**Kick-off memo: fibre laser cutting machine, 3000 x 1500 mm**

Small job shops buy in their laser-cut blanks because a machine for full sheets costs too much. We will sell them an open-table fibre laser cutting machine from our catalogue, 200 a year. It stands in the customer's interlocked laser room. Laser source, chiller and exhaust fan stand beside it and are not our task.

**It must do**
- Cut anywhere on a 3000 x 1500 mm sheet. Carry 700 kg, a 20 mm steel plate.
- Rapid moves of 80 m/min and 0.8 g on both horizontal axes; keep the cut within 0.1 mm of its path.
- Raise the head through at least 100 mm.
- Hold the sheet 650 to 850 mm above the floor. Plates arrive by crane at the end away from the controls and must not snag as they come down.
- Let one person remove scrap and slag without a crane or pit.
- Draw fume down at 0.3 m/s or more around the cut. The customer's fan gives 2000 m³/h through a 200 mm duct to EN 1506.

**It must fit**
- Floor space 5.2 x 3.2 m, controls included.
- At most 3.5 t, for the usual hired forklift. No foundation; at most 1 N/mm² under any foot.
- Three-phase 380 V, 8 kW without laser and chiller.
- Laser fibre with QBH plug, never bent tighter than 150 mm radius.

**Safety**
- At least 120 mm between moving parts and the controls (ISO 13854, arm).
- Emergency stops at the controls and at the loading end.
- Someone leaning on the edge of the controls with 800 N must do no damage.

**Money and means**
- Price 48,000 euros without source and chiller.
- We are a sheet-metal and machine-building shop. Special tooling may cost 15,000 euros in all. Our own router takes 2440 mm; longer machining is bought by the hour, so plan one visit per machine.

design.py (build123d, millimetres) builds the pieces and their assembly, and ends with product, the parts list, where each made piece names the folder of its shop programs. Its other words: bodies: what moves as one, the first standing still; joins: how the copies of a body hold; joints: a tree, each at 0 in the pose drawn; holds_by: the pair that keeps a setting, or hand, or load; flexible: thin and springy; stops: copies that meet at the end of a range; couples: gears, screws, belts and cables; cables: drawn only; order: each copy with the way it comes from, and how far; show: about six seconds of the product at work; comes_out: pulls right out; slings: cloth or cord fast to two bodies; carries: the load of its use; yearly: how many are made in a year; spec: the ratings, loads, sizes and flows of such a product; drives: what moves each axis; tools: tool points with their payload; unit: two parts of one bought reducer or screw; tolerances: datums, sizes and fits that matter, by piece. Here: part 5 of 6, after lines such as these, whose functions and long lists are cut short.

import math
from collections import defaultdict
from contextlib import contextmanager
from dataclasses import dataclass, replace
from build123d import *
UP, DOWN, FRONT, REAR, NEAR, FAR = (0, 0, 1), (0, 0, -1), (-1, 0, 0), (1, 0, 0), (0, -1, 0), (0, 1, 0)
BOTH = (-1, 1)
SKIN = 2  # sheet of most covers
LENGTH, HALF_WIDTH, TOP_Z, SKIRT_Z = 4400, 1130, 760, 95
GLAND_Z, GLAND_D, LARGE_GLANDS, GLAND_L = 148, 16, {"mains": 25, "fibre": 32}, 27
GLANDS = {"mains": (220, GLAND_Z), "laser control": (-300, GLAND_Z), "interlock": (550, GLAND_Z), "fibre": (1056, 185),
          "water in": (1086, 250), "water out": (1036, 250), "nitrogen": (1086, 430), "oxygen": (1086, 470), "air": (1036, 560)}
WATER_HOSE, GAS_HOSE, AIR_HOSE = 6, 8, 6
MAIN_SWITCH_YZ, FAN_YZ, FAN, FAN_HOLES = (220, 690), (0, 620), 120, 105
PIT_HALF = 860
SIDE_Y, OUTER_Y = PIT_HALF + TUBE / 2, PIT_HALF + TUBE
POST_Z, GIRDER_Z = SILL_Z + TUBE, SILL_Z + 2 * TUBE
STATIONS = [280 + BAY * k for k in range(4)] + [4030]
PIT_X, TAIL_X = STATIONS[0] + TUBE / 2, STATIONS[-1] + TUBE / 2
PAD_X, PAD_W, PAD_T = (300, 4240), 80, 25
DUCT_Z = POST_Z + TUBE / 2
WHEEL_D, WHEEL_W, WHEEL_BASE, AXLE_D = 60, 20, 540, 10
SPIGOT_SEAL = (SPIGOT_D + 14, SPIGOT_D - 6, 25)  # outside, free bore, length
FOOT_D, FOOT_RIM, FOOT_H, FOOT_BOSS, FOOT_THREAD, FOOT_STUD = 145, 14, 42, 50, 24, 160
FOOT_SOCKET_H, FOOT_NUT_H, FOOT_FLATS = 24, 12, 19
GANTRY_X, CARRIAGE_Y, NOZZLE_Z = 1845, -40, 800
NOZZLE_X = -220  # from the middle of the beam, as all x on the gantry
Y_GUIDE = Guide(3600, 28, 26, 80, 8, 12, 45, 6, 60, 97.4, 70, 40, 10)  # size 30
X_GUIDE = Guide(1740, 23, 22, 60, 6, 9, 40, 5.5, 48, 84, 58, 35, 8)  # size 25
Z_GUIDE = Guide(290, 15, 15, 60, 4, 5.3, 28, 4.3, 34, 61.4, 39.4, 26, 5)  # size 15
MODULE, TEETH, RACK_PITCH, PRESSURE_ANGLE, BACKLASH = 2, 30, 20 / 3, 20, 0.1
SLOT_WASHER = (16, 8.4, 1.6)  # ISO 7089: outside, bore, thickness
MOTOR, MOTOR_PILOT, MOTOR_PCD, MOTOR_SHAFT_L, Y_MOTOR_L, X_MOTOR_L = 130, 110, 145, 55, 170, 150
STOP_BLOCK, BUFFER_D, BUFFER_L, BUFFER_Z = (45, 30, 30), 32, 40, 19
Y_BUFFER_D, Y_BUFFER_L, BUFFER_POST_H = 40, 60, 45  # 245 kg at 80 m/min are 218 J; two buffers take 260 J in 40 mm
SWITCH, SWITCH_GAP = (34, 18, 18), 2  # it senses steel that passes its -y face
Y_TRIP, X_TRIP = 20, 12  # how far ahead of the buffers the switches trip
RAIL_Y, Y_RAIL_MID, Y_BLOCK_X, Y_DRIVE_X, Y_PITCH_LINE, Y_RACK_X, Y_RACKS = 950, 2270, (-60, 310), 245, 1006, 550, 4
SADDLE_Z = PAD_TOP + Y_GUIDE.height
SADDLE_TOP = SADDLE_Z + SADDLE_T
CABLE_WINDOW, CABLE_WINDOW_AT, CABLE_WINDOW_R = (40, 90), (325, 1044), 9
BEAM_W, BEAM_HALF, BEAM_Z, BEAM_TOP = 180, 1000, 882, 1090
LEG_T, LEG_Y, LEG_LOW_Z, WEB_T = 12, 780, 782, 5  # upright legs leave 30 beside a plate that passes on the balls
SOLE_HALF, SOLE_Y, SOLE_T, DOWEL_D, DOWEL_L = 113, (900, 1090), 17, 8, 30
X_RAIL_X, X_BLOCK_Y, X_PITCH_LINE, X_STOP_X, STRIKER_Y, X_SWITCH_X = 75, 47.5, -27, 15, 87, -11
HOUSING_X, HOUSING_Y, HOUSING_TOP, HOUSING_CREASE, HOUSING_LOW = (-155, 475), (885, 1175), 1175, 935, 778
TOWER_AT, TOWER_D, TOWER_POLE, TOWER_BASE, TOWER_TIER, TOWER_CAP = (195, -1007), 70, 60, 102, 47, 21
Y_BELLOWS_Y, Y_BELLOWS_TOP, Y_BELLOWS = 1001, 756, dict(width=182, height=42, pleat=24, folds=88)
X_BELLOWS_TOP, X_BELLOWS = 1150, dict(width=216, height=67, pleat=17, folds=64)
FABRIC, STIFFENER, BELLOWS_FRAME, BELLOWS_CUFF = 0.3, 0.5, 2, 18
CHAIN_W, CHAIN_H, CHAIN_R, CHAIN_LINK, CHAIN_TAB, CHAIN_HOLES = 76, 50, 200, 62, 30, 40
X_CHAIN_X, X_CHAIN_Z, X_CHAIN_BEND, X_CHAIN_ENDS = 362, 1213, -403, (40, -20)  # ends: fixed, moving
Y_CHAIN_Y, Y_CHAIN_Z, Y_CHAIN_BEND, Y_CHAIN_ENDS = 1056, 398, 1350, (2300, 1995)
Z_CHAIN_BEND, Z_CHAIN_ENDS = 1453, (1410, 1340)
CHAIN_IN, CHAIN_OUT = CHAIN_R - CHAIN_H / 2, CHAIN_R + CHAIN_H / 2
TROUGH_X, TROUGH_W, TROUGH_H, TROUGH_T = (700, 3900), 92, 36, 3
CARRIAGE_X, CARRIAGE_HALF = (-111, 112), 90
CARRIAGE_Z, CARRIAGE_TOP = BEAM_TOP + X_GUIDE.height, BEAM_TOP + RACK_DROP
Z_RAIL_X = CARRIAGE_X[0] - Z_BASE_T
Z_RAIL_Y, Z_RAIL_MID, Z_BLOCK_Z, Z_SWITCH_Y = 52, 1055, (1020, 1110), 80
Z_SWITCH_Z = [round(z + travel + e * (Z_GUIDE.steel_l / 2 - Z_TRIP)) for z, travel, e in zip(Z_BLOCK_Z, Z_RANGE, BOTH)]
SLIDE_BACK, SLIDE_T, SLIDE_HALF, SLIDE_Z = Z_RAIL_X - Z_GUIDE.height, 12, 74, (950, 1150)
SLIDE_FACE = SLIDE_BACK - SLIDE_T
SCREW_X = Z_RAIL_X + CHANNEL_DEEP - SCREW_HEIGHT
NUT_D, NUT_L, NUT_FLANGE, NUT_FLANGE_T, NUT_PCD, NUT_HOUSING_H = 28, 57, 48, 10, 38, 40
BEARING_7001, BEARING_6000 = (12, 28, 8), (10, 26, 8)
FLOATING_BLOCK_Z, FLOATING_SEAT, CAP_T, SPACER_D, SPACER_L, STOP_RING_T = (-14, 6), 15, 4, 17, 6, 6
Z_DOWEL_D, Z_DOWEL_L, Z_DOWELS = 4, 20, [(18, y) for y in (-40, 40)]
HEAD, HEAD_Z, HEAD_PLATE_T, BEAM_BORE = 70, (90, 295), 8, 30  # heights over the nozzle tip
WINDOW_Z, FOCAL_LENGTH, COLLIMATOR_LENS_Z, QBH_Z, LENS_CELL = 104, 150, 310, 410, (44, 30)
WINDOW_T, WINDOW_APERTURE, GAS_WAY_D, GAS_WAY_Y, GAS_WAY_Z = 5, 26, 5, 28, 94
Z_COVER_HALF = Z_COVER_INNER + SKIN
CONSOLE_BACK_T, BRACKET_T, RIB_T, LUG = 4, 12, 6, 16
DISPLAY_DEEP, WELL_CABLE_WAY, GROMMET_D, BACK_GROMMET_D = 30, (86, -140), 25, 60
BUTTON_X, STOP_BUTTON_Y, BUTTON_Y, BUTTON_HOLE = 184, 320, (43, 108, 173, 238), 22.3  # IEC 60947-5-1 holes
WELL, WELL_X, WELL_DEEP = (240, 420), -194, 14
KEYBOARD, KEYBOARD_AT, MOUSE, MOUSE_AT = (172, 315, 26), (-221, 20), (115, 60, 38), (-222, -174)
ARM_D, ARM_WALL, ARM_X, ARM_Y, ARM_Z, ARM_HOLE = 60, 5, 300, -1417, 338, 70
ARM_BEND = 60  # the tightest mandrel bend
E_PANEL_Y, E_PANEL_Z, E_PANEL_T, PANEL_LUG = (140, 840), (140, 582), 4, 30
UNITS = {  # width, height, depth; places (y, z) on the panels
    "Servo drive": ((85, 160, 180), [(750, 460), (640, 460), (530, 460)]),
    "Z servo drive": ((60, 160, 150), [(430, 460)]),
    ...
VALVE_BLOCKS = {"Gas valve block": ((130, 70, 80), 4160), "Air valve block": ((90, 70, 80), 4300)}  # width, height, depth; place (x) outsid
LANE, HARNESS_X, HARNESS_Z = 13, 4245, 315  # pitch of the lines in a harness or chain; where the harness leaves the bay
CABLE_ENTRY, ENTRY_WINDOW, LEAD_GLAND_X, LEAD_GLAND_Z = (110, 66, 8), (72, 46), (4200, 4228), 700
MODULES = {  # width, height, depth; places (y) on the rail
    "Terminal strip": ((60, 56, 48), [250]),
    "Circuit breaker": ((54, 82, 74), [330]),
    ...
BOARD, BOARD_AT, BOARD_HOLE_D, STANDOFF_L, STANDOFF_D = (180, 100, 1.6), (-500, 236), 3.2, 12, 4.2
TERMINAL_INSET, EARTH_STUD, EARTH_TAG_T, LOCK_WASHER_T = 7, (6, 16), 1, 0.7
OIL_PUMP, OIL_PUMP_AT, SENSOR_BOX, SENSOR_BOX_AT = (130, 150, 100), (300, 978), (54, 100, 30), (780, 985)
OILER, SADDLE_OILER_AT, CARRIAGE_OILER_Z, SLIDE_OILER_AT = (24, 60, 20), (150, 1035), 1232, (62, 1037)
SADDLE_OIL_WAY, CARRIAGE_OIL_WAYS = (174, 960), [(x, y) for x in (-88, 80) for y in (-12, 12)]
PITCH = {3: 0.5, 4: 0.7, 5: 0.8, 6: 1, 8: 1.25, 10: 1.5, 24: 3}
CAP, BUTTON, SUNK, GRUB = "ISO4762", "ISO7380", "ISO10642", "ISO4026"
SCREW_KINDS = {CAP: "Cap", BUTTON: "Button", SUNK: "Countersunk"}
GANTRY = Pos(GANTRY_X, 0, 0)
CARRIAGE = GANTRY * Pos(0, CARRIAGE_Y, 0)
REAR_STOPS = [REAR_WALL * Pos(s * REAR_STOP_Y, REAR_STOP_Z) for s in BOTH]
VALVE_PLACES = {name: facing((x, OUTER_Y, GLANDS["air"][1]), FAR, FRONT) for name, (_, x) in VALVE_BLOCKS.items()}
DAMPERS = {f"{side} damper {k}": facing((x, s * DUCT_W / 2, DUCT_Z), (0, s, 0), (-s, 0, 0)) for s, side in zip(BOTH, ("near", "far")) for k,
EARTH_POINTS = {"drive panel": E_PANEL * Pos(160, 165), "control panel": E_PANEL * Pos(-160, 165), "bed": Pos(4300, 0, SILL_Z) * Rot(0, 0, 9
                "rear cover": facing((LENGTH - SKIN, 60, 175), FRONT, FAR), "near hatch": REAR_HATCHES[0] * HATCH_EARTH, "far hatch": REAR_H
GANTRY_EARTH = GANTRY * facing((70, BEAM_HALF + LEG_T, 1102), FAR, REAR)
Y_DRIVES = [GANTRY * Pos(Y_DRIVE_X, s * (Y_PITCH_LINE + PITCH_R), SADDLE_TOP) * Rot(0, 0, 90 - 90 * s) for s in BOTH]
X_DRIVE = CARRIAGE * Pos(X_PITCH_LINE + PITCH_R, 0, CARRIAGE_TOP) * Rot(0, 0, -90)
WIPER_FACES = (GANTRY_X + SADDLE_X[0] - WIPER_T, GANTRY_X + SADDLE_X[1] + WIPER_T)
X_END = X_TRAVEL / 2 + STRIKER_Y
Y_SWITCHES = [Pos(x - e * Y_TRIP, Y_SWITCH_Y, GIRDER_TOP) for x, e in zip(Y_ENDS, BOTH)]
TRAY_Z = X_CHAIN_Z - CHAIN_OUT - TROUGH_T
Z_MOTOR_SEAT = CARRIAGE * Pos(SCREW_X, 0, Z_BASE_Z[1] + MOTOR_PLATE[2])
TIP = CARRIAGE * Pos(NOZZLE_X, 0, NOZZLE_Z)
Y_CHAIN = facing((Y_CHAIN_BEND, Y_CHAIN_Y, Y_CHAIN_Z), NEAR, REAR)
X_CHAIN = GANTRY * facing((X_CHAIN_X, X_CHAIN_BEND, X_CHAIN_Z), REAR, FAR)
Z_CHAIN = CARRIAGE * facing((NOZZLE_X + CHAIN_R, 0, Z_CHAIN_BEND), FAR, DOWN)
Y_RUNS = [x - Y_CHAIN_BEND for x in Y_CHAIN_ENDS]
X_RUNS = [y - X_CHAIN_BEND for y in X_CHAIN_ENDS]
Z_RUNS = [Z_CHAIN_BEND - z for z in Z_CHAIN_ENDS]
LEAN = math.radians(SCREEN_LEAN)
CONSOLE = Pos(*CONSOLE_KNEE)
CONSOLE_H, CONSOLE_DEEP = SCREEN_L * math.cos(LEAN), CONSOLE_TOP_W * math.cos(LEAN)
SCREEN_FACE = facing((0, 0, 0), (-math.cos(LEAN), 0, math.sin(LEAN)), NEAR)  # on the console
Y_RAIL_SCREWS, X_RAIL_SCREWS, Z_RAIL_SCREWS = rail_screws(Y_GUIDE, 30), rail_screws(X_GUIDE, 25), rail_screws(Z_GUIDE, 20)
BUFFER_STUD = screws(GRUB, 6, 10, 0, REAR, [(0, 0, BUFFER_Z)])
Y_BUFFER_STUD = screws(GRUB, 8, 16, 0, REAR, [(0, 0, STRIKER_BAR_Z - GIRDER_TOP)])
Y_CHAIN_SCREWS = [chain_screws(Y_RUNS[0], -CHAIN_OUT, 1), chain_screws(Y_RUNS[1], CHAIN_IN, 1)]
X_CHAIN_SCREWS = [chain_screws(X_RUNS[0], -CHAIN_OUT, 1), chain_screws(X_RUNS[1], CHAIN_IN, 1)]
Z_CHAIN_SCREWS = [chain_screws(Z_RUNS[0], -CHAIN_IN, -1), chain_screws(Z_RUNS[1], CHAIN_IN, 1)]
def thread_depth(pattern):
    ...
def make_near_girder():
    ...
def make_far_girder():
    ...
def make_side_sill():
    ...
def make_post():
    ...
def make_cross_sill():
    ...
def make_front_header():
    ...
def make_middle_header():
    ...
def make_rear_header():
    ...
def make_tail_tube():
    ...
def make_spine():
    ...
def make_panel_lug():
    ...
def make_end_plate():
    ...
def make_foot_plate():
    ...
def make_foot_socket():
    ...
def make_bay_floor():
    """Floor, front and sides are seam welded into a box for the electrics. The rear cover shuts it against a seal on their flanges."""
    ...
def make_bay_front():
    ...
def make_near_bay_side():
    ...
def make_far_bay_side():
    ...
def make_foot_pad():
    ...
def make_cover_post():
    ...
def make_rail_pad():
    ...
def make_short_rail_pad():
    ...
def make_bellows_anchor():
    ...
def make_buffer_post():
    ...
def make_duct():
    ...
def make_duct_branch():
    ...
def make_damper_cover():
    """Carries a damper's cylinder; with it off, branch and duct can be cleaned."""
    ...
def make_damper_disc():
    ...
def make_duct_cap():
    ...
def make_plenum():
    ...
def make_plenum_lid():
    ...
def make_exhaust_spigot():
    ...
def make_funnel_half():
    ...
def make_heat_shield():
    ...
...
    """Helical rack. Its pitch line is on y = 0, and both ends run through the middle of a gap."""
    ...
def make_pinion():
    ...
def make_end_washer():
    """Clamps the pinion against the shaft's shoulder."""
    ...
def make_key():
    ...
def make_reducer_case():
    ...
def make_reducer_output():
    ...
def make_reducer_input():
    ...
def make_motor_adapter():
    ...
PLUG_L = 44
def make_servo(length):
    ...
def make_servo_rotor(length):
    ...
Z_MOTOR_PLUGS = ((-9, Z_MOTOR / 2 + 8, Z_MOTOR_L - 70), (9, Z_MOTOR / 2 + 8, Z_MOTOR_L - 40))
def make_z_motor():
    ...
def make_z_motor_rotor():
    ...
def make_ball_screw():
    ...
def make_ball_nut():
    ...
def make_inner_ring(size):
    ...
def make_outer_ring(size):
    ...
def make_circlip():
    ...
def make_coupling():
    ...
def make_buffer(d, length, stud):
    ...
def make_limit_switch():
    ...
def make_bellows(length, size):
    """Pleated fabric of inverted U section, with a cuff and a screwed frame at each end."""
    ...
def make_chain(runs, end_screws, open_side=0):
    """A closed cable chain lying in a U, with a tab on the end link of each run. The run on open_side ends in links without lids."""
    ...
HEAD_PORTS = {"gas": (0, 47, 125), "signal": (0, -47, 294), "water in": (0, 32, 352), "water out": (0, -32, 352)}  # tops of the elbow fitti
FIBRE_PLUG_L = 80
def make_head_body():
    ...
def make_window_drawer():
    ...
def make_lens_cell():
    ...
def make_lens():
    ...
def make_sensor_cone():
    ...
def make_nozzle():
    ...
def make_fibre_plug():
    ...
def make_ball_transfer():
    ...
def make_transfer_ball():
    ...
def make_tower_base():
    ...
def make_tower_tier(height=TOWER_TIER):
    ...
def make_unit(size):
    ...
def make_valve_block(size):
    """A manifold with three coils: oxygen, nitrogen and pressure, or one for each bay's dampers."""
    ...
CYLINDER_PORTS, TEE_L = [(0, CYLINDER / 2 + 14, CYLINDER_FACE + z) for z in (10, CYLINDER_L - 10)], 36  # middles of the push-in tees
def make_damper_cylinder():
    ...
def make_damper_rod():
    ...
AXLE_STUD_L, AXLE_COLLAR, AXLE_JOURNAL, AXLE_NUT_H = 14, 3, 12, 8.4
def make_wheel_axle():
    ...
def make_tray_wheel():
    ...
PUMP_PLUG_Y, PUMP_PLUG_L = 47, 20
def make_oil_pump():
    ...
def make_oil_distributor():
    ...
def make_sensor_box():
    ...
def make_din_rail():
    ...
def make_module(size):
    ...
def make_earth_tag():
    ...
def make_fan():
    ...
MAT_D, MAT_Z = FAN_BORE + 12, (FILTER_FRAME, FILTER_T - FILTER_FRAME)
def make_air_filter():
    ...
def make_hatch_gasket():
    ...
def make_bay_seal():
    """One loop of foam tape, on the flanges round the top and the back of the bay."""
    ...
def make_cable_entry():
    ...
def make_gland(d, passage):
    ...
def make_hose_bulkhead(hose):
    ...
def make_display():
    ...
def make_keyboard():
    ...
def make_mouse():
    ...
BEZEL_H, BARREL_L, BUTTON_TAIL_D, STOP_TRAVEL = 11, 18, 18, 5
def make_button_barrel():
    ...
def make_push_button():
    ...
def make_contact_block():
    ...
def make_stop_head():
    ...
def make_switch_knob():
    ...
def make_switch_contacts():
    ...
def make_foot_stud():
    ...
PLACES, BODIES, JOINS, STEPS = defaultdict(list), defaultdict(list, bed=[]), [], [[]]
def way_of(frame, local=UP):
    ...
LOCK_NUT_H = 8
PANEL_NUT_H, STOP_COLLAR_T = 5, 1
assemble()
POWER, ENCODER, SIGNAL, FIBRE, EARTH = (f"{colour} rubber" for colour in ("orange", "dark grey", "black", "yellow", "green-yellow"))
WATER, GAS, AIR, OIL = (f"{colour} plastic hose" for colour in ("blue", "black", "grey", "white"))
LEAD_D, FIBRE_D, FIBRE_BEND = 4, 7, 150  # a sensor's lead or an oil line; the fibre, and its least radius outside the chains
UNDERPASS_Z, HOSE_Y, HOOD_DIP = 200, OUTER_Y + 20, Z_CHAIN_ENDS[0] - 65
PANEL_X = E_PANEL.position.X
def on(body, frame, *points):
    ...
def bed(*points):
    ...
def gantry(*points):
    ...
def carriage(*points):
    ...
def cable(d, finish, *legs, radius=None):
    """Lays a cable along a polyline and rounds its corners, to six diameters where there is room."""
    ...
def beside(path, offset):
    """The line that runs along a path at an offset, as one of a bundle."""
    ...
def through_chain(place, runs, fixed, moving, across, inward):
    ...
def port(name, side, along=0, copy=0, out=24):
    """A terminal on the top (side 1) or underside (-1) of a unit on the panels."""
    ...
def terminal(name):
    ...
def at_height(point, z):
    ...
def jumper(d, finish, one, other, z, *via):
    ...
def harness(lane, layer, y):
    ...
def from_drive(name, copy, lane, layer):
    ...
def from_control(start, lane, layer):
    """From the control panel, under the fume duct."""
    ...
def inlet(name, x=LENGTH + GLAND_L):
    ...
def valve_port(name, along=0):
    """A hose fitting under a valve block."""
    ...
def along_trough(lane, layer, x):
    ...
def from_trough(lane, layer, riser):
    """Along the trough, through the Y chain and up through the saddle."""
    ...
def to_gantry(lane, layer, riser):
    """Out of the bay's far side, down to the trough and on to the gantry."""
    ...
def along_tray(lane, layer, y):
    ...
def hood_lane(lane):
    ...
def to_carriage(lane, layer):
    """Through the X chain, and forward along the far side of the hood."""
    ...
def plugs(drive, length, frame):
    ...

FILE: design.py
def wire_gantry():
    riser_y, (cell_x, cell_z), beyond = Y_CHAIN_Y + LANE, BEAM_CABLE_WAY, BEAM_HALF + 66
    for lane, d, finish, plug in zip((2, 1), (9, 6), (POWER, ENCODER), plugs(Y_DRIVES[1], Y_MOTOR_L, GANTRY)):
        x, z, drop_x = X_CHAIN_X + LANE * lane, plug.Z + 65, plug.X + 75
        cable(d, finish, from_drive("Servo drive", 0, lane, 1), to_gantry(lane, 1, 1),
              gantry((x, riser_y, z), (x, plug.Y, z), (drop_x, plug.Y, z), (drop_x, plug.Y, plug.Z), plug + (PLUG_L / 2, 0, 0)))

    def through_beam(lane):
        x, z = cell_x + 11 * (lane + 1), HOUSING_TOP - 65 - 12 * lane
        return to_gantry(lane, 1, 1) + gantry((X_CHAIN_X + LANE * lane, riser_y, z), (x, riser_y, z), (x, riser_y, cell_z), (x, 12 * lane - beyond, cell_z))

    for lane, d, finish, plug in zip((0, -1), (9, 6), (POWER, ENCODER), plugs(Y_DRIVES[0], Y_MOTOR_L, GANTRY)):
        x, y = 135 - 15 * lane, 12 * lane - beyond
        cable(d, finish, from_drive("Servo drive", 1, lane, 1), through_beam(lane), gantry((x, y, cell_z), (x, y, plug.Z), (x, plug.Y, plug.Z), plug - (PLUG_L / 2, 0, 0)))
    cable(5, SIGNAL, from_control(terminal("tower"), -2, 1), through_beam(-2),
          gantry((cell_x - 11, -24 - beyond, HOUSING_TOP - 45), (*TOWER_AT, HOUSING_TOP - 45), (*TOWER_AT, HOUSING_TOP + 10)))

    box_y, box_z = SENSOR_BOX_AT
    box_x = BEAM_W / 2 + SENSOR_BOX[2]
    socket = lambda y, z, out=0: (box_x + 14 + out, box_y + 13 * y, box_z + 30 * z)
    cable(7, SIGNAL, from_control(terminal("sensor box"), -2, 0), to_gantry(-2, 0, -1),
          gantry(along_tray(-2, -1, Y_CHAIN_Y - LANE), along_tray(-2, -1, box_y), (box_x, *along_tray(-2, -1, box_y)[1:])))
    pump = on("gantry", OIL_PUMP_PLACE, *((OIL_PUMP[0] / 2 + PUMP_PLUG_L + out, PUMP_PLUG_Y, 0.8 * OIL_PUMP[2]) for out in (60, 0)))
    cable(5, SIGNAL, gantry(socket(-1, 0), socket(-1, 0, 36)), pump)
    eye, loop, back = BEAM_TOP + SWITCH[2] / 2, BEAM_HALF + 40, BEAM_W / 2 + 8
    for s, z in ((1, 1), (-1, 0)):  # X limit switches
        way = [(X_SWITCH_X, s * (X_END - X_TRIP + SWITCH[0] / 2), eye), (X_SWITCH_X, s * (X_END + 85), eye), (0, s * (X_END + 135), eye), (0, s * loop, eye)]
        across = [(cell_x, y, cell_z + BEAM_CELL_PITCH) for y in (-loop, loop)] if s < 0 else []
        cable(LEAD_D, SIGNAL, gantry(*way, *across, *((back, y, box_z + 30 * z) for y in (loop, box_y + 90)), socket(4, z, 26), socket(1, z, 26), socket(1, z)))
    past_upper = Z_SWITCH_Z[1] - SWITCH[0] / 2 - 8  # from here down the lower switch's lead runs along the Z base, behind the slide's oil lines
    for lane, z, switch_z in ((1, 1, Z_SWITCH_Z[1]), (2, -1, Z_SWITCH_Z[0])):  # Z limit switches
        x, y, top, low = Z_RAIL_X - SWITCH[2] / 2, hood_lane(lane), switch_z + SWITCH[0] / 2, 1320 + 10 * lane
        tray = along_tray(z / 5, 2, box_y - 19 + 6 * lane)
        drop = [(x, low)] if z > 0 else [(x - 16, low), (x - 16, past_upper), (x, past_upper - 24)]
        cable(LEAD_D, SIGNAL, gantry(socket(-1, z), socket(-1, z, 40), (X_CHAIN_X - 90, *tray[1:]), tray, along_tray(z / 5, 1, box_y - 200)), to_carriage(z / 5, 1),
              carriage((280, y, X_CHAIN_Z + CHAIN_R - LANE), (190, y, X_CHAIN_Z + CHAIN_R + 3), (125, y, X_CHAIN_Z + CHAIN_R + 3), (70, y, low),
                       *((u, Z_SWITCH_Y, w) for u, w in drop), (x, Z_SWITCH_Y, top)))


def wire_carriage():
    high = X_CHAIN_Z + CHAIN_R + LANE

    def from_bed(drive, copy, lane):
        return (from_drive(drive, copy, lane, 0) + to_gantry(lane, 0, -1) + gantry(along_tray(lane, 0, Y_CHAIN_Y - LANE)) + to_carriage(lane, 0)
                + carriage((290, hood_lane(lane), high - LANE), (220, hood_lane(lane), high)))

    for lane, d, finish, plug in zip((2, -1), (9, 6), (POWER, ENCODER), plugs(X_DRIVE, X_MOTOR_L, CARRIAGE)):
        y = hood_lane(lane)
        cable(d, finish, from_bed("Servo drive", 2, lane), carriage((80, y, high), (10, y, plug.Z), (plug.X, y, plug.Z), plug + (0, PLUG_L / 2, 0)))
    for lane, d, finish, plug in zip((1, 0), (8, 6), (POWER, ENCODER), Z_MOTOR_PLUGS):
        plug = (CARRIAGE.inverse() * Z_MOTOR_SEAT * Pos(*plug)).position
        cable(d, finish, from_bed("Z servo drive", 0, lane), carriage((plug.X + 55, hood_lane(lane), high), at_height(plug, high), plug))


def lay_oil_lines():
    (pump_y, pump_z), (oiler_x, oiler_y), (way_x, way_y) = OIL_PUMP_AT, SADDLE_OILER_AT, SADDLE_OIL_WAY
    x, low, top, under = BEAM_W / 2 + 10, BEAM_Z + 2, SADDLE_TOP + OILER[2], SADDLE_Z - 14
    for s in BOTH:
        outlet = pump_y + 40 * s
        cable(LEAD_D, OIL, gantry((x, outlet, pump_z - OIL_PUMP[1] / 2), (x, outlet, low), (x, s * way_y, low), (oiler_x, s * oiler_y, low), (oiler_x, s * oiler_y, top)))
        for e, block_x in zip(BOTH, Y_BLOCK_X):
            cable(LEAD_D, OIL, gantry(*((oiler_x + 6 * e, s * (oiler_y - 20), z) for z in (top, top + 20)), *((way_x + 2.5 * e, s * way_y, z) for z in (top + 20, under)),
                                      (block_x - e * Y_GUIDE.block_l / 2, s * way_y, under)), radius=4 * LEAD_D)
    x, high, beside_motor, over_wall = CARRIAGE_X[0] + OILER[2] / 2, X_CHAIN_Z + CHAIN_R, (MOTOR / 2 + 12, 1300), TRAY_Z + TROUGH_H + 15
    cable(LEAD_D, OIL, gantry((BEAM_W / 2 + OIL_PUMP[2], pump_y + 30, over_wall), (X_CHAIN_X - 35, pump_y + 30, over_wall), along_tray(-2, 0, pump_y - 150)), to_carriage(-2, 0),
          carriage((135, hood_lane(-2), high), (100, *beside_motor), (x, *beside_motor), (x, 0, beside_motor[1]), (x, 0, CARRIAGE_OILER_Z + OILER[0] / 2)))
    for way_x, way_y in CARRIAGE_OIL_WAYS:
        y, level = way_y * (2 if way_x > 0 else 1), CARRIAGE_TOP + 32
        around = [(x, y, level), *((u, math.copysign(56, y), level) for u in (-40, way_x)), (way_x, way_y, level)] if way_x > 0 else [(x, y, level + 12), (way_x, way_y, level - 18)]
        cable(LEAD_D, OIL, carriage((x, y, CARRIAGE_OILER_Z - OILER[0] / 2), *around, (way_x, way_y, CARRIAGE_Z - 1.5)))
    # A tee under the hood feeds the slide, whose lines pass round its edge to the four blocks and the ball nut.
    (y, z), face, back, foot = SLIDE_OILER_AT, SLIDE_FACE - OILER[2] / 2, SLIDE_BACK + LEAD_D, NOZZLE_X + 2 * CHAIN_R - LANE
    cable(LEAD_D, OIL, carriage((290, hood_lane(-2), high), (238, 0, HOOD_DIP), (foot, 0, HOOD_DIP)), through_chain(Z_CHAIN, Z_RUNS, "carriage", "slide", 0, 1),
          on("slide", CARRIAGE, (NOZZLE_X + LANE, 0, Z_CHAIN_ENDS[1] - 20), (face - 6, y, Z_CHAIN_ENDS[1] - 100), (face, y, z + OILER[1] / 2)))
    lower, upper = Z_BLOCK_Z[0] + Z_GUIDE.block_l / 2 + LEAD_D / 2, Z_BLOCK_Z[1] - Z_GUIDE.block_l / 2 - LEAD_D / 2
    under_nut = lower + LEAD_D + 1
    for level, *end in ((upper - 8, (back, Z_RAIL_Y, upper)), (lower, (back, Z_RAIL_Y, lower)), (under_nut, (SCREW_X - NUT_D / 2 - LEAD_D / 2, 0, under_nut)),
                        (under_nut + 3, (back, 40, lower), (back, -Z_RAIL_Y, lower)), (under_nut + 7, (back, 40, under_nut), (back, -38, under_nut), (back, -Z_RAIL_Y - 8, upper))):
        cable(LEAD_D, OIL, on("slide", CARRIAGE, *((face, SLIDE_HALF + out, level - 5) for out in (0, 13)), (back, SLIDE_HALF + 13, level), *end))


def wire_head():
    water = lambda name, lane: bed(inlet(name), inlet(name, LENGTH - 100), along_trough(lane, -1, TAIL_X)) + from_trough(lane, -1, 0)
    gas, (_, past_harness, low) = valve_port("Gas valve block", -40), along_trough(3.2, -1, 0)
    lines = {-2: (6, SIGNAL, "signal", from_control(port("Height controller", -1, 30), -2, -1) + to_gantry(-2, -1, 0)),
             -1: (WATER_HOSE, WATER, "water out", water("water out", -1)), 1: (WATER_HOSE, WATER, "water in", water("water in", 1)),
             2: (GAS_HOSE, GAS, "gas", bed(gas, gas - (0, 0, 35), (gas.X, past_harness, gas.Z - 105), (gas.X, past_harness, low)) + from_trough(2, -1, 0))}
    mouth, foot, on_shelf = Z_CHAIN_ENDS[1] - NOZZLE_Z, NOZZLE_X + 2 * CHAIN_R, X_CHAIN_Z + CHAIN_IN + 6
    for lane, (d, finish, name, start) in lines.items():
        end = HEAD_PORTS[name]
        under_hood = carriage((X_CHAIN_X + LANE * lane, hood_lane(lane), on_shelf + 3), (315 + LANE * min(lane, 0), hood_lane(lane), on_shelf),
                              *((x, LANE * lane, HOOD_DIP) for x in (238, foot)))
        cable(d, finish, start, gantry(along_tray(lane, 1, Y_CHAIN_Y)), through_chain(X_CHAIN, X_RUNS, "gantry", "carriage", lane, 1), under_hood,
              through_chain(Z_CHAIN, Z_RUNS, "carriage", "slide", lane, 0), on("slide", TIP, (0, LANE * lane, mouth - 15), (0, end[1], max(mouth - 75, end[2] + 10)), end))


def lay_fibre():
    """Straight from its gland into the Y chain, in two wide bends up to the X chain, and out of that one's open links into the arch, 30 degrees up its side."""
    up_to_tray = gantry((CABLE_WINDOW_AT[0] - 35, Y_CHAIN_Y, Y_CHAIN_Z + CHAIN_R + LANE), along_tray(0, -1, Y_CHAIN_Y), along_tray(0, -1, 700), along_tray(2, -1, 400))
    sweep = carriage((X_CHAIN_X + 2 * LANE, -30, X_CHAIN_Z + CHAIN_R + LANE)) + on("carriage", Z_CHAIN * Rot(0, 0, -30), (85, -CHAIN_R, 0))
    cable(FIBRE_D, FIBRE, bed(inlet("fibre")), through_chain(Y_CHAIN, Y_RUNS, "bed", "gantry", 0, -1), up_to_tray, through_chain(X_CHAIN, X_RUNS, "gantry", "carriage", 2, -1),
          sweep, through_chain(Z_CHAIN, Z_RUNS, "carriage", "slide", 0, 0)[2:], on("slide", TIP, (0, 0, QBH_Z + FIBRE_PLUG_L)), radius=FIBRE_BEND)


def pipe_valves():
    for name, along in (("oxygen", 40), ("nitrogen", 0)):
        valve = valve_port("Gas valve block", along)
        cable(GAS_HOSE, GAS, bed(inlet(name), inlet(name, valve.X + 70), at_height(valve, GLANDS[name][1]), valve))
    (width, _, depth), x = VALVE_BLOCKS["Air valve block"]
    cable(GAS_HOSE, AIR, bed(inlet("air"), inlet("air", x + width / 2)))
    for lane, (name, output) in enumerate(zip(VALVE_BLOCKS, ("valves", "dampers")), -1):
        cable(5, SIGNAL, from_control(terminal(output), lane, -1), bed(harness(lane, -1, OUTER_Y + depth + 24)), on("bed", VALVE_PLACES[name], (0, 0, depth + 24), (0, 0, depth)))
    for k, (bay, tee) in enumerate((bay, Vector(tee)) for bay in (3, 2, 1) for tee in CYLINDER_PORTS):
        valve, z, inside = valve_port("Air valve block", 10 * k - 25), DUCT_Z + 35 - 8 * k, PIT_HALF - 15
        near, far = ((DAMPERS[f"{side} damper {bay}"] * Pos(tee)).position for side in ("near", "far"))
        cable(AIR_HOSE, AIR, bed(valve, at_height(valve, z), (STATIONS[-1] - 160, HOSE_Y, z), (STATIONS[3] + 170, inside, z), (far.X + 55, inside, z), far + (55, 0, 0), far + (TEE_L / 2, 0, 0)))
        one, other = ([end - (TEE_L / 2, 0, 0), end - (110, 0, 0), (end.X - 110, end.Y, POST_Z - 25)] for end in (far, near))
        cable(AIR_HOSE, AIR, bed(*one, *other[::-1]))  # under the duct to the near cylinder


def wire_console():
    face, inside, outboard, inboard = CONSOLE * SCREEN_FACE, -38, -OUTER_Y - 35, 70 - PIT_HALF
    riser = (ARM_X - (CONSOLE * BACK_CABLE_WAY).position.X) / math.cos(LEAN)
    trunk = bed((TAIL_X, outboard, ARM_Z), (ARM_X + 500, outboard, ARM_Z), (ARM_X + 170, inboard, ARM_Z), (ARM_X, inboard, ARM_Z), (ARM_X, ARM_Y, ARM_Z))
    trunk += on("bed", CONSOLE * BACK_CABLE_WAY, (0, 0, -riser), (0, 0, CONSOLE_DEEP + inside))

    def lay(d, start, lane, layer, *end):
        """Out of the bay's near side, along the frame and up the arm."""
        y, z = -4 * lane, 8 * layer
        cable(d, SIGNAL, bed(*start, harness(lane, layer, inboard + 40), harness(lane, layer, outboard + y)), beside(trunk, (0, y, z)), *end, radius=ARM_BEND)

    def from_pc(along, layer):
        socket = port("Industrial PC", -1, along, out=70)
        return socket, at_height(socket, ARM_Z + LANE * layer)

    lay(7, from_pc(-60, -1), 0, -1, on("bed", face, (-100, 190, inside - 16), (-100, 190, -DISPLAY_DEEP)))
    hole_x, hole_y = WELL_X + WELL_CABLE_WAY[0], WELL_CABLE_WAY[1]
    for s, size, (x, _), y in ((1, KEYBOARD, KEYBOARD_AT, hole_y + 30), (-1, MOUSE, MOUSE_AT, MOUSE_AT[1])):
        lay(3, from_pc(-90 + 8 * s, 0), -s, 0, on("bed", CONSOLE, (0, hole_y / 2, -36), (hole_x, hole_y + 3 * s, -36), (hole_x, hole_y + 3 * s, -1), (hole_x, y, -1), (x + size[0] / 2, y, -1)))
    buttons = terminal("buttons")
    lay(5, (buttons, at_height(buttons, HARNESS_Z + LANE)), -1, 1, on("bed", face, (BUTTON_X - 60, BUTTON_Y[0], inside), (BUTTON_X - BUTTON_TAIL_D / 2, BUTTON_Y[0], inside)))
    for low, high in zip(BUTTON_Y, BUTTON_Y[1:]):
        cable(LEAD_D, SIGNAL, on("bed", face, (BUTTON_X, low + BUTTON_TAIL_D / 2, inside), (BUTTON_X, high - BUTTON_TAIL_D / 2, inside)))
    cable(LEAD_D, SIGNAL, on("bed", face, (BUTTON_X, BUTTON_Y[-1] + BUTTON_TAIL_D / 2, inside), (BUTTON_X, STOP_BUTTON_Y - 19, inside)))  # reset joins the stop's cable
    relay = port("Safety relay", -1, out=70)
    lay(5, (relay, at_height(relay, GLAND_Z - 10), (relay.X, -350, GLAND_Z - 10)), 1, 1,
        on("bed", face, (BUTTON_X - 26, BUTTON_Y[1], inside), (BUTTON_X - 26, BUTTON_Y[3] + 20, inside), (BUTTON_X - 8, STOP_BUTTON_Y - 36, inside), (BUTTON_X - 8, STOP_BUTTON_Y - 19, inside)))
    relay, (near, far) = port("Safety relay", 1, out=80), REAR_STOPS  # the rear stops lie in series with it
    cable(5, SIGNAL, bed(relay, at_height(relay, DUCT_Z), (LENGTH - 60, relay.Y, DUCT_Z)), on("bed", far, (0, -100, -60), (0, -50, inside), (0, -19, inside)))
    cable(5, SIGNAL, on("bed", far, (0, 19, inside), (0, 40, inside)), on("bed", near, (0, 40, inside), (0, 19, inside)))


def wire_panels():
    switch_z = MAIN_SWITCH_YZ[1]
    below, between, above = GLAND_Z + 5, HARNESS_Z + 15, E_PANEL_Z[1] + 5
    drives = [("Z servo drive", 0), ("Servo drive", 2), ("Servo drive", 1), ("Servo drive", 0)]
    # 400 V
    mains = port("Terminal strip", -1, -10)
    cable(14, SIGNAL, bed(inlet("mains"), inlet("mains", LENGTH - 60), at_height(mains, GLAND_Z), mains))
    for s in BOTH:  # up to the main switch and back
        feed = port("Terminal strip", 1, 6 * s - 16)
        cable(8, POWER, bed(feed, at_height(feed, switch_z + 20 * s), (LENGTH - 80, feed.Y, switch_z + 20 * s)))
    jumper(8, POWER, port("Terminal strip", -1, 15), port("Circuit breaker", -1), below)
    jumper(8, POWER, port("Circuit breaker", 1, 10), port("Contactor", 1), HARNESS_Z - 5)
    jumper(8, POWER, port("Contactor", -1, -8), port("Contactor", -1, 8, 1), below)
    jumper(8, POWER, port("Contactor", 1, -10, 1), port("Mains filter", -1), between)
    for (one, i), (other, k) in zip([("Mains filter", 0)] + drives, drives):
        jumper(8, POWER, port(one, 1, 12, i, 60), port(other, 1, -12, k, 60), above)
    jumper(8, POWER, port("Circuit breaker", -1, -15, out=45), port("Control breaker", -1, out=45), below)
    jumper(6, POWER, port("Control breaker", 1, out=45), port("Power supply", -1, 35, out=16), between + 15,
           *((PANEL_X + 45, s * y, z) for s in (1, -1) for y, z in ((190, between + 15), (150, UNDERPASS_Z))[::s]))
    # 24 V
    jumper(5, SIGNAL, port("Power supply", -1, out=16), terminal("supply"), between)
    jumper(5, SIGNAL, port("Power supply", 1, 30, out=16), port("Height controller", 1, -30), above)
    jumper(5, SIGNAL, port("Power supply", 1, 10, out=16), port("Industrial PC", 1, -60), above + 12)
    jumper(5, SIGNAL, terminal("safety relay"), port("Safety relay", -1, out=45), below - 15)
    for k in (0, 1):
        jumper(LEAD_D, SIGNAL, port("Safety relay", 1, out=45 + 12 * k), port("Contactor", 1, 10, k, 45 + 12 * k), HARNESS_Z)
    jumper(LEAD_D, SIGNAL, port("Safety relay", 1, out=69), port("Z servo drive", -1, 20, out=69), between + 15)  # for the brake
    jumper(LEAD_D, SIGNAL, *(port("Servo drive", -1, 25, k, 75) for k in (0, 1)), HARNESS_Z + 2 * LANE)  # for the Y limits
    fan, fan_x = terminal("fan"), LENGTH - 22
    cable(LEAD_D, SIGNAL, bed(fan, at_height(fan, below), (fan_x, -140, below + 40), (fan_x, -140, FAN_YZ[1]), (fan_x, -FAN / 2, FAN_YZ[1])))
    # signals
    for (one, i), (other, k) in zip([("Industrial PC", 0)] + drives, drives):
        jumper(6, ENCODER, port(one, 1, 12, i, 80), port(other, 1, -12, k, 80), above + 12)
    jumper(6, ENCODER, port("Height controller", 1, 30, out=45), port("Industrial PC", 1, -90, out=45), above)
    jumper(7, SIGNAL, port("Industrial PC", -1, -30), terminal("controller"), between - 10)
    jumper(LEAD_D, SIGNAL, port("Safety relay", -1, out=80), port("Industrial PC", -1, 20, out=80), below)  # reports the stop
    interlock = port("Safety relay", -1, 8, out=57)
    cable(6, SIGNAL, bed(inlet("interlock"), inlet("interlock", LENGTH - 60), at_height(interlock, GLAND_Z), interlock))
    laser = port("Industrial PC", -1, out=50)
    cable(8, SIGNAL, bed(inlet("laser control"), at_height(laser, GLAND_Z), laser))
    for k, (place, x) in enumerate(zip(Y_SWITCHES, LEAD_GLAND_X[::-1])):
        start, end, z = place.position + (SWITCH[0] / 2, 0, SWITCH[2] / 2), port("Servo drive", 1, out=x - PANEL_X), LEAD_GLAND_Z
        climb = start.X + 20 if k else STATIONS[-1] - 250  # the front lead is clipped to the rail pad, and passes over the rear switch
        y = start.Y + 5 * (1 - k)
        cable(LEAD_D, SIGNAL, bed(start, (climb, y, start.Z), (climb + 60, y, z), (x, y, z), at_height(end, z), end))

def wire_earth():
    to_tag = lambda body, point: on(body, point, (55, 0, 4), (20, 0, 4))
    for k, (name, point) in enumerate(EARTH_POINTS.items()):
        start = port("Terminal strip", -1, -26, out=4 + 6 * k)
        low = at_height(start, 165 if k == 0 else 182 - 5 * k)
        slack = [(LENGTH - 60, 0.3 * point.position.Y, 175), (LENGTH - 40, point.position.Y, 230)] if "hatch" in name else []
        past_stud = [(PANEL_X + 20, 0, low[2])] if name == "control panel" else []
        cable(5, EARTH, bed(start, low, *slack, *past_stud), to_tag("bed", point)[k == 0:])
    start = port("Terminal strip", 1, 20)
    x, y, z = X_CHAIN_X + LANE / 2, Y_CHAIN_Y + LANE / 2, GANTRY_EARTH.position.Z
    cable(5, EARTH, bed(start, at_height(start, 292), harness(1, -1, start.Y + 30), harness(1, -1, SIDE_Y)), to_gantry(0.5, 0.5, 0.5),
          gantry((x, y, z), (x, BEAM_HALF + LEG_T + 4, z)), to_tag("gantry", GANTRY_EARTH))


wire_gantry()
wire_carriage()
wire_head()
lay_fibre()
pipe_valves()
lay_oil_lines()
wire_console()
wire_panels()
wire_earth()


def copies(name, piece):
    return [place * piece for place in PLACES[name]]


if __name__ == "__main__":
    assembly = Compound(children=[
        *copies("Near girder", make_near_girder()),  # Near girder
        *copies("Far girder", make_far_girder()),  # Far girder
        *copies("Side sill", make_side_sill()),  # Side sill
        *copies("Post", make_post()),  # Post
        *copies("Cross sill", make_cross_sill()),  # Cross sill
        *copies("Front header", make_front_header()),  # Front header
        *copies("Middle header", make_middle_header()),  # Middle header
        *copies("Rear header", make_rear_header()),  # Rear header
        *copies("Tail tube", make_tail_tube()),  # Tail tube
        *copies("Spine", make_spine()),  # Spine
        *copies("Panel lug", make_panel_lug()),  # Panel lug
        *copies("End plate", make_end_plate()),  # End plate
        *copies("Foot plate", make_foot_plate()),  # Foot plate
        *copies("Foot socket", make_foot_socket()),  # Foot socket
        *copies("Cover post", make_cover_post()),  # Cover post
        *copies("Rail pad", make_rail_pad()),  # Rail pad
        *copies("Short rail pad", make_short_rail_pad()),  # Short rail pad
        *copies("Bellows anchor", make_bellows_anchor()),  # Bellows anchor
        *copies("Buffer post", make_buffer_post()),  # Buffer post
        *copies("Duct", make_duct()),  # Duct
        *copies("Duct cap", make_duct_cap()),  # Duct cap
        *copies("Duct branch", make_duct_branch()),  # Duct branch
        *copies("Damper cover", make_damper_cover()),  # Damper cover
        *copies("Damper disc", make_damper_disc()),  # Damper disc
        *copies("Plenum", make_plenum()),  # Plenum
        *copies("Plenum lid", make_plenum_lid()),  # Plenum lid
        *copies("Exhaust spigot", make_exhaust_spigot()),  # Exhaust spigot
        *copies("Funnel half", make_funnel_half()),  # Funnel half
        *copies("Heat shield", make_heat_shield()),  # Heat shield
        *copies("Long heat shield", make_long_heat_shield()),  # Long heat shield
        *copies("Spine shield", make_spine_shield()),  # Spine shield
        *copies("Tray lid", make_tray_lid()),  # Tray lid
        *copies("Tray runner", make_tray_runner()),  # Tray runner
        *copies("Chain trough", make_chain_trough()),  # Chain trough
        *copies("Arm pad", make_arm_pad()),  # Arm pad
        *copies("Scrap tray", make_scrap_tray()),  # Scrap tray
        *copies("Tray handle", make_tray_handle()),  # Tray handle
        *copies("Foot pad", make_foot_pad()),  # Foot pad
        *copies("Chain tray", make_chain_tray()),  # Chain tray
        *copies("Tray bracket", make_tray_bracket()),  # Tray bracket
        *copies("Rack guard", make_rack_guard()),  # Rack guard
        *copies("Pinion guard", make_pinion_guard()),  # Pinion guard
        *copies("Bay floor", make_bay_floor()),  # Bay floor
        *copies("Bay front", make_bay_front()),  # Bay front
        *copies("Near bay side", make_near_bay_side()),  # Near bay side
        *copies("Far bay side", make_far_bay_side()),  # Far bay side
        *copies("Comb", make_comb()),  # Comb
        *copies("Slat", make_slat()),  # Slat
        *copies("Stop block", make_stop_block()),  # Stop block
        *copies("Jack block", make_jack_block()),  # Jack block
        *copies("Wiper plate", make_wiper_plate()),  # Wiper plate
        *copies("Chain hanger", make_chain_hanger()),  # Chain hanger
        *copies("Striker bar", make_striker_bar()),  # Striker bar
        *copies("Bearing cap", make_bearing_cap()),  # Bearing cap
        *copies("Bearing spacer", make_bearing_spacer()),  # Bearing spacer
        *copies("Control panel", make_control_panel()),  # Control panel
        *copies("Drive panel", make_drive_panel()),  # Drive panel
        *copies("Near side cover", make_near_side_cover()),  # Near side cover
        *copies("Far side cover", make_far_side_cover()),  # Far side cover
        *copies("Front cover", make_front_cover()),  # Front cover
        *copies("Rear cover", make_rear_cover()),  # Rear cover
        *copies("Rear hatch", make_rear_hatch()),  # Rear hatch
        *copies("Gas hatch", make_gas_hatch()),  # Gas hatch
        *copies("Arm filler", make_arm_filler()),  # Arm filler
        *copies("Near housing", make_near_housing()),  # Near housing
        *copies("Far housing", make_far_housing()),  # Far housing
        *copies("Housing wall", make_housing_wall()),  # Housing wall
        *copies("Near housing top", make_near_housing_top()),  # Near housing top
        *copies("Far housing top", make_far_housing_top()),  # Far housing top
        *copies("Hood", make_hood()),  # Hood
        *copies("Hood side", make_hood_side()),  # Hood side
        *copies("Console face", make_console_face()),  # Console face
        *copies("Console cheek", make_console_cheek()),  # Console cheek
        *copies("Keyboard well", make_keyboard_well()),  # Keyboard well
        *copies("Housing floor", make_housing_floor()),  # Housing floor
        *copies("Cover lug", make_cover_lug()),  # Cover lug
        *copies("Console back", make_console_back()),  # Console back
        *copies("Console bracket", make_console_bracket()),  # Console bracket
        *copies("Console rib", make_console_rib()),  # Console rib
        *copies("Arm flange", make_arm_flange()),  # Arm flange
        *copies("Arm foot", make_arm_foot()),  # Arm foot
        *copies("Console arm", make_console_arm()),  # Console arm
        *copies("Front panel", make_front_panel()),  # Front panel
        *copies("Motor hatch", make_motor_hatch()),  # Motor hatch
        *copies("Z cover", make_z_cover()),  # Z cover
        *copies("Z cover side", make_z_cover_side()),  # Z cover side
        *copies("Z cover back", make_z_cover_back()),  # Z cover back
        *copies("Chain anchor", make_chain_anchor()),  # Chain anchor
        *copies("Chain shelf", make_chain_shelf()),  # Chain shelf
        *copies("Z door", make_z_door()),  # Z door
        *copies("Near skirt", make_near_skirt()),  # Near skirt
        *copies("Far skirt", make_far_skirt()),  # Far skirt
        *copies("Front skirt", make_front_skirt()),  # Front skirt
        *copies("Rear deck", make_rear_deck()),  # Rear deck
        *copies("Beam", make_beam()),  # Beam
        *copies("Leg web", make_leg_web()),  # Leg web
        *copies("Leg cheek", make_leg_cheek()),  # Leg cheek
        *copies("Leg sole", make_leg_sole()),  # Leg sole
        *copies("Beam end", make_beam_end()),  # Beam end
        *copies("Near saddle", make_near_saddle()),  # Near saddle
        *copies("Far saddle", make_far_saddle()),  # Far saddle
        *copies("Reducer plate", make_reducer_plate()),  # Reducer plate
        *copies("Carriage plate", make_carriage_plate()),  # Carriage plate
        *copies("Knee", make_knee()),  # Knee
        *copies("Z base", make_z_base()),  # Z base
        *copies("Z slide", make_z_slide()),  # Z slide
        *copies("Nut housing", make_nut_housing()),  # Nut housing
        *copies("Fixed bearing block", make_fixed_bearing_block()),  # Fixed bearing block
        *copies("Floating bearing block", make_floating_bearing_block()),  # Floating bearing block
        *copies("Z motor plate", make_z_motor_plate()),  # Z motor plate
        *copies("Chain mast", make_chain_mast()),  # Chain mast
        *copies("IO board", make_io_board()),  # IO board
        *copies("Foot stud", make_foot_stud()),  # Foot stud
        *copies("Foot nut", make_nut(FOOT_THREAD, 36, FOOT_NUT_H)),  # Foot nut
        *copies("Tray wheel", make_tray_wheel()),  # Tray wheel
        *copies("Wheel axle", make_wheel_axle()),  # Wheel axle
        *copies("Axle nut", make_nut(AXLE_D, 16, AXLE_NUT_H)),  # Axle nut
        *copies("Damper cylinder", make_damper_cylinder()),  # Damper cylinder
        *copies("Damper rod", make_damper_rod()),  # Damper rod
        *copies("Y rail", make_rail(Y_GUIDE, Y_RAIL_SCREWS)),  # Y rail
        *copies("X rail", make_rail(X_GUIDE, X_RAIL_SCREWS)),  # X rail
        *copies("Z rail", make_rail(Z_GUIDE, Z_RAIL_SCREWS)),  # Z rail
        *copies("Y block", make_rail_block(Y_GUIDE)),  # Y block
        *copies("X block", make_rail_block(X_GUIDE)),  # X block
        *copies("Z block", make_rail_block(Z_GUIDE)),  # Z block
        *copies("Rack", make_rack()),  # Rack
        *copies("Pinion", make_pinion()),  # Pinion
        *copies("Key", make_key()),  # Key
        *copies("End washer", make_end_washer()),  # End washer
        *copies("Slot washer", make_ring(*SLOT_WASHER)),  # Slot washer
        *copies("Reducer case", make_reducer_case()),  # Reducer case
        *copies("Reducer output", make_reducer_output()),  # Reducer output
        *copies("Reducer input", make_reducer_input()),  # Reducer input
        *copies("Motor adapter", make_motor_adapter()),  # Motor adapter
        *copies("Y motor", make_servo(Y_MOTOR_L)),  # Y motor
        *copies("X motor", make_servo(X_MOTOR_L)),  # X motor
        *copies("Y motor rotor", make_servo_rotor(Y_MOTOR_L)),  # Y motor rotor
        *copies("X motor rotor", make_servo_rotor(X_MOTOR_L)),  # X motor rotor
        *copies("Z motor", make_z_motor()),  # Z motor
        *copies("Z motor rotor", make_z_motor_rotor()),  # Z motor rotor
        *copies("Coupling", make_coupling()),  # Coupling
        *copies("Ball screw", make_ball_screw()),  # Ball screw
        *copies("Ball nut", make_ball_nut()),  # Ball nut
        *copies("Thrust bearing outer", make_outer_ring(BEARING_7001)),  # Thrust bearing outer
        *copies("Thrust bearing inner", make_inner_ring(BEARING_7001)),  # Thrust bearing inner
        *copies("Tail bearing outer", make_outer_ring(BEARING_6000)),  # Tail bearing outer
        *copies("Tail bearing inner", make_inner_ring(BEARING_6000)),  # Tail bearing inner
        *copies("Bearing lock nut", make_nut(BEARING_7001[0], 19, LOCK_NUT_H)),  # Bearing lock nut
        *copies("Circlip", make_circlip()),  # Circlip
        *copies("Stop ring", make_ring(NUT_D, 18, STOP_RING_T)),  # Stop ring
        *copies("Buffer", make_buffer(BUFFER_D, BUFFER_L, BUFFER_STUD)),  # Buffer
        *copies("Y buffer", make_buffer(Y_BUFFER_D, Y_BUFFER_L, Y_BUFFER_STUD)),  # Y buffer
        *copies("Limit switch", make_limit_switch()),  # Limit switch
        *copies("Dowel", make_pin(DOWEL_D, DOWEL_L)),  # Dowel
        *copies("Small dowel", make_pin(Z_DOWEL_D, Z_DOWEL_L)),  # Small dowel
        *copies("Head body", make_head_body()),  # Head body
        *copies("Sensor cone", make_sensor_cone()),  # Sensor cone
        *copies("Ceramic ring", make_ring(28, 11, 13)),  # Ceramic ring
        *copies("Nozzle", make_nozzle()),  # Nozzle
        *copies("Window drawer", make_window_drawer()),  # Window drawer
        *copies("Protective window", make_pin(BEAM_BORE, WINDOW_T)),  # Protective window
        *copies("Collimating lens", make_lens()),  # Collimating lens
        *copies("Focusing lens", make_lens()),  # Focusing lens
        *copies("Lens cell", make_lens_cell()),  # Lens cell
        *copies("Fibre plug", make_fibre_plug()),  # Fibre plug
        *copies("Y cable chain", make_chain(Y_RUNS, Y_CHAIN_SCREWS)),  # Y cable chain
        *copies("X cable chain", make_chain(X_RUNS, X_CHAIN_SCREWS, open_side=1)),  # X cable chain
        *copies("Z cable chain", make_chain(Z_RUNS, Z_CHAIN_SCREWS, open_side=-1)),  # Z cable chain
        *copies("Front Y bellows", make_bellows(WIPER_FACES[0] - PAD_X[0], Y_BELLOWS)),  # Front Y bellows
        *copies("Rear Y bellows", make_bellows(PAD_X[1] - WIPER_FACES[1], Y_BELLOWS)),  # Rear Y bellows
        *copies("Near X bellows", make_bellows(BEAM_HALF - Z_COVER_HALF + CARRIAGE_Y, X_BELLOWS)),  # Near X bellows
        *copies("Far X bellows", make_bellows(BEAM_HALF - Z_COVER_HALF - CARRIAGE_Y, X_BELLOWS)),  # Far X bellows
        *copies("Ball transfer", make_ball_transfer()),  # Ball transfer
        *copies("Transfer ball", make_transfer_ball()),  # Transfer ball
        *copies("Tower base", make_tower_base()),  # Tower base
        *copies("Green lamp", make_tower_tier()),  # Green lamp
        *copies("Yellow lamp", make_tower_tier()),  # Yellow lamp
        *copies("Red lamp", make_tower_tier()),  # Red lamp
        *copies("Tower cap", make_tower_tier(TOWER_CAP)),  # Tower cap
        *copies("Oil pump", make_oil_pump()),  # Oil pump
        *copies("Oil distributor", make_oil_distributor()),  # Oil distributor
        *copies("Sensor box", make_sensor_box()),  # Sensor box
        *copies("Servo drive", make_unit(UNITS["Servo drive"][0])),  # Servo drive
        *copies("Z servo drive", make_unit(UNITS["Z servo drive"][0])),  # Z servo drive
        *copies("Mains filter", make_unit(UNITS["Mains filter"][0])),  # Mains filter
        *copies("Industrial PC", make_unit(UNITS["Industrial PC"][0])),  # Industrial PC
        *copies("Height controller", make_unit(UNITS["Height controller"][0])),  # Height controller
        *copies("Power supply", make_unit(UNITS["Power supply"][0])),  # Power supply
        *copies("Gas valve block", make_valve_block(VALVE_BLOCKS["Gas valve block"][0])),  # Gas valve block
        *copies("Air valve block", make_valve_block(VALVE_BLOCKS["Air valve block"][0])),  # Air valve block
        *copies("DIN rail", make_din_rail()),  # DIN rail
        *copies("Terminal strip", make_module(MODULES["Terminal strip"][0])),  # Terminal strip
        *copies("Circuit breaker", make_module(MODULES["Circuit breaker"][0])),  # Circuit breaker
        *copies("Control breaker", make_module(MODULES["Control breaker"][0])),  # Control breaker
        *copies("Contactor", make_module(MODULES["Contactor"][0])),  # Contactor
        *copies("Safety relay", make_module(MODULES["Safety relay"][0])),  # Safety relay
        *copies("Standoff", make_ring(STANDOFF_D, 3, STANDOFF_L)),  # Standoff
        *copies("Earth tag", make_earth_tag()),  # Earth tag
        *copies("Fan", make_fan()),  # Fan
        *copies("Air filter", make_air_filter()),  # Air filter
        *copies("Filter mat", make_pin(MAT_D, MAT_Z[1] - MAT_Z[0])),  # Filter mat
        *copies("Spigot seal", make_ring(*SPIGOT_SEAL)),  # Spigot seal
        *copies("Hatch gasket", make_hatch_gasket()),  # Hatch gasket
        *copies("Bay seal", make_bay_seal()),  # Bay seal
        *copies("Cable entry", make_cable_entry()),  # Cable entry
        *copies("Toothed washer", make_ring(11, 6.4, LOCK_WASHER_T)),  # Toothed washer
        *copies("Earth stud", make_pin(*EARTH_STUD)),  # Earth stud
        *copies("Earth nut", make_nut(EARTH_STUD[0], 10, 5.2)),  # Earth nut
        *copies("Clinch nut M4", make_clinch_nut(4)),  # Clinch nut M4
        *copies("Clinch nut M5", make_clinch_nut(5)),  # Clinch nut M5
        *copies("Clinch nut M6", make_clinch_nut(6)),  # Clinch nut M6
        *copies("Grommet", make_grommet(GROMMET_D, SKIN)),  # Grommet
        *copies("Large grommet", make_grommet(BACK_GROMMET_D, CONSOLE_BACK_T)),  # Large grommet
        *copies("Cable bush", make_cable_bush()),  # Cable bush
        *copies("Mains gland", make_gland(LARGE_GLANDS["mains"], 14)),  # Mains gland
        *copies("Mains gland nut", make_nut(LARGE_GLANDS["mains"], 30, PANEL_NUT_H)),  # Mains gland nut
        *copies("Fibre gland", make_gland(LARGE_GLANDS["fibre"], 7)),  # Fibre gland
        *copies("Fibre gland nut", make_nut(LARGE_GLANDS["fibre"], 38, PANEL_NUT_H)),  # Fibre gland nut
        *copies("Gland", make_gland(GLAND_D, 8)),  # Gland
        *copies("Gland nut", make_nut(GLAND_D, 21, PANEL_NUT_H)),  # Gland nut
        *copies("Lead gland", make_gland(GLAND_D, LEAD_D)),  # Lead gland
        *copies("Lead gland nut", make_nut(GLAND_D, 21, PANEL_NUT_H)),  # Lead gland nut
        *copies("Water bulkhead", make_hose_bulkhead(WATER_HOSE)),  # Water bulkhead
        *copies("Water bulkhead nut", make_nut(GLAND_D, 21, PANEL_NUT_H)),  # Water bulkhead nut
        *copies("Hose bulkhead", make_hose_bulkhead(GAS_HOSE)),  # Hose bulkhead
        *copies("Hose bulkhead nut", make_nut(GLAND_D, 21, PANEL_NUT_H)),  # Hose bulkhead nut
        *copies("Display", make_display()),  # Display
        *copies("Display stud", make_pin(4, 10)),  # Display stud
        *copies("Display nut", make_nut(4, 7, 3.2)),  # Display nut
        *copies("Keyboard", make_keyboard()),  # Keyboard
        *copies("Mouse", make_mouse()),  # Mouse
        *copies("Stop collar", make_ring(58, BUTTON_HOLE, STOP_COLLAR_T)),  # Stop collar
        *copies("Emergency stop", make_stop_head()),  # Emergency stop
        *copies("Push button", make_push_button()),  # Push button
        *copies("Main switch", make_switch_knob()),  # Main switch
        *copies("Emergency stop barrel", make_button_barrel()),  # Emergency stop barrel
        *copies("Main switch barrel", make_button_barrel()),  # Main switch barrel
        *copies("Emergency stop nut", make_nut(22, 26, PANEL_NUT_H)),  # Emergency stop nut
        *copies("Push button nut", make_nut(22, 26, PANEL_NUT_H)),  # Push button nut
        *copies("Main switch nut", make_nut(22, 26, PANEL_NUT_H)),  # Main switch nut
        *copies("Emergency stop contacts", make_contact_block()),  # Emergency stop contacts
        *copies("Main switch contacts", make_switch_contacts()),  # Main switch contacts
        *copies("Button screw M4x6", make_screw(BUTTON, 4, 6)),  # Button screw M4x6
        *copies("Button screw M4x8", make_screw(BUTTON, 4, 8)),  # Button screw M4x8
        *copies("Button screw M4x10", make_screw(BUTTON, 4, 10)),  # Button screw M4x10
        *copies("Button screw M4x12", make_screw(BUTTON, 4, 12)),  # Button screw M4x12
        *copies("Button screw M5x8", make_screw(BUTTON, 5, 8)),  # Button screw M5x8
        *copies("Button screw M5x10", make_screw(BUTTON, 5, 10)),  # Button screw M5x10
        *copies("Button screw M5x12", make_screw(BUTTON, 5, 12)),  # Button screw M5x12
        *copies("Button screw M5x20", make_screw(BUTTON, 5, 20)),  # Button screw M5x20
        *copies("Button screw M6x10", make_screw(BUTTON, 6, 10)),  # Button screw M6x10
        *copies("Button screw M6x12", make_screw(BUTTON, 6, 12)),  # Button screw M6x12
        *copies("Button screw M6x16", make_screw(BUTTON, 6, 16)),  # Button screw M6x16
        *copies("Cap screw M3x8", make_screw(CAP, 3, 8)),  # Cap screw M3x8
        *copies("Cap screw M3x20", make_screw(CAP, 3, 20)),  # Cap screw M3x20
        *copies("Cap screw M4x12", make_screw(CAP, 4, 12)),  # Cap screw M4x12
        *copies("Cap screw M4x20", make_screw(CAP, 4, 20)),  # Cap screw M4x20
        *copies("Cap screw M5x16", make_screw(CAP, 5, 16)),  # Cap screw M5x16
        *copies("Cap screw M5x20", make_screw(CAP, 5, 20)),  # Cap screw M5x20
        *copies("Cap screw M5x25", make_screw(CAP, 5, 25)),  # Cap screw M5x25
        *copies("Cap screw M5x45", make_screw(CAP, 5, 45)),  # Cap screw M5x45
        *copies("Cap screw M6x16", make_screw(CAP, 6, 16)),  # Cap screw M6x16
        *copies("Cap screw M6x20", make_screw(CAP, 6, 20)),  # Cap screw M6x20
        *copies("Cap screw M6x25", make_screw(CAP, 6, 25)),  # Cap screw M6x25
        *copies("Cap screw M6x30", make_screw(CAP, 6, 30)),  # Cap screw M6x30
        *copies("Cap screw M6x35", make_screw(CAP, 6, 35)),  # Cap screw M6x35
        *copies("Cap screw M8x12", make_screw(CAP, 8, 12)),  # Cap screw M8x12
        *copies("Cap screw M8x16", make_screw(CAP, 8, 16)),  # Cap screw M8x16
        *copies("Cap screw M8x25", make_screw(CAP, 8, 25)),  # Cap screw M8x25
        *copies("Cap screw M8x30", make_screw(CAP, 8, 30)),  # Cap screw M8x30
        *copies("Cap screw M8x35", make_screw(CAP, 8, 35)),  # Cap screw M8x35
        *copies("Cap screw M10x25", make_screw(CAP, 10, 25)),  # Cap screw M10x25
        *copies("Countersunk screw M8x20", make_countersunk_screw(8, 20)),  # Countersunk screw M8x20
    ])


# ================================================================ product
STEEL, SHEET_STEEL, ALUMINIUM = "mild steel S235", "steel DC01", "aluminium 6061-T6"
WHITE, RED, GREY, BLACK, SILVER = "#e4e4e4 paint", "#dc1e1e paint", "#6c6c68 paint", "black paint", "#c2c6c8 paint"
ZINC, MILL_SCALE, ANODISED = "zinc steel", "blackened steel", "aluminium"  # what sparks and slag fall on is bare hot-rolled steel


def made(material, finish, *names, **more):
    return {name: {"folder": name.lower().replace(" ", "_"), "material": material, "finish": finish, **more} for name in names}


def bought(article, parts):
    """The pieces of one article: name -> material, finish, grams and, if it has any, threads."""
    return {name: {"bought": article, **dict(zip(("material", "finish", "grams", "threads"), data))} for name, data in parts.items()}


def threads_for(pattern, depth=None):
    ends = lambda seat: [tuple((seat * Pos(0, 0, -pattern.grip - z)).position) for z in (0, depth or thread_depth(pattern))]
    return [{"male": False, "d": pattern.d, "pitch": PITCH[pattern.d], **dict(zip(("from", "to"), ends(seat)))} for seat in pattern.seats]


def thread(male, d, pitch, z0, z1):
    return [{"male": male, "d": d, "pitch": pitch, "from": [0, 0, z0], "to": [0, 0, z1]}]


def guide_pieces(axis, size, guide, pattern, rail_grams, block_grams):
    return bought(f"profile rail and carriages {size}, standard, {guide.length} long", {
        f"{axis} rail": ("bearing steel", "ground steel", rail_grams), f"{axis} block": ("bearing steel", "ground steel", block_grams, threads_for(pattern, guide.deep))})


def operator_pieces(name, article, finish, contact_grams):
    return bought(article, {name: ("PA6", finish, 12), f"{name} barrel": ("PA6", "light grey plastic", 14, thread(True, 22, 1.5, -1, -14)),
                            f"{name} nut": ("PA6", "grey plastic", 3, thread(False, 22, 1.5, 0, PANEL_NUT_H)), f"{name} contacts": ("PA6", "grey plastic", contact_grams)})


def wall_fitting(name, article, d, grams):
    return bought(article, {name: ("brass", "nickel", grams, thread(True, d, 1.5, 0, -10)), f"{name} nut": ("brass", "nickel", grams / 5, thread(False, d, 1.5, 0, PANEL_NUT_H))})


def closed_length(bellows):
    return bellows["folds"] * (2 * FABRIC + STIFFENER) + 2 * BELLOWS_CUFF


def screw_pieces():
    norms = {kind: norm for norm, kind in SCREW_KINDS.items()}
    return {name: {"bought": f"{norms[name.split()[0]]} {name.split()[-1]}", "finish": ZINC} for name in PLACES if " screw M" in name}


def slide(name, on, moves, frame, axis, limits):
    return {"name": name, "type": "slide", "on": on, "moves": moves, "at": tuple(frame.position), "axis": axis, "range": limits}


def shaft(name, on, frame):
    return {"name": name, "type": "hinge", "on": on, "moves": name, "at": tuple(frame.position), "axis": way_of(frame)}


def rack_couples(number, name, axis, at):
    along = way_of(at, REAR)[axis == "X"]
    rack = min(range(len(PLACES["Rack"])), key=lambda k: (PLACES["Rack"][k].position - at.position).length)
    return [{"follows": f"{name} pinion", "drive": axis, "ratio": -along * 360 / (TEETH * RACK_PITCH), "between": [f"Pinion-{number}", f"Rack-{rack + 1}"], "unit": True},
            {"follows": f"{name} rotor", "drive": f"{name} pinion", "ratio": REDUCTION, "between": [f"Reducer input-{number}", f"Reducer output-{number}"], "unit": True}]
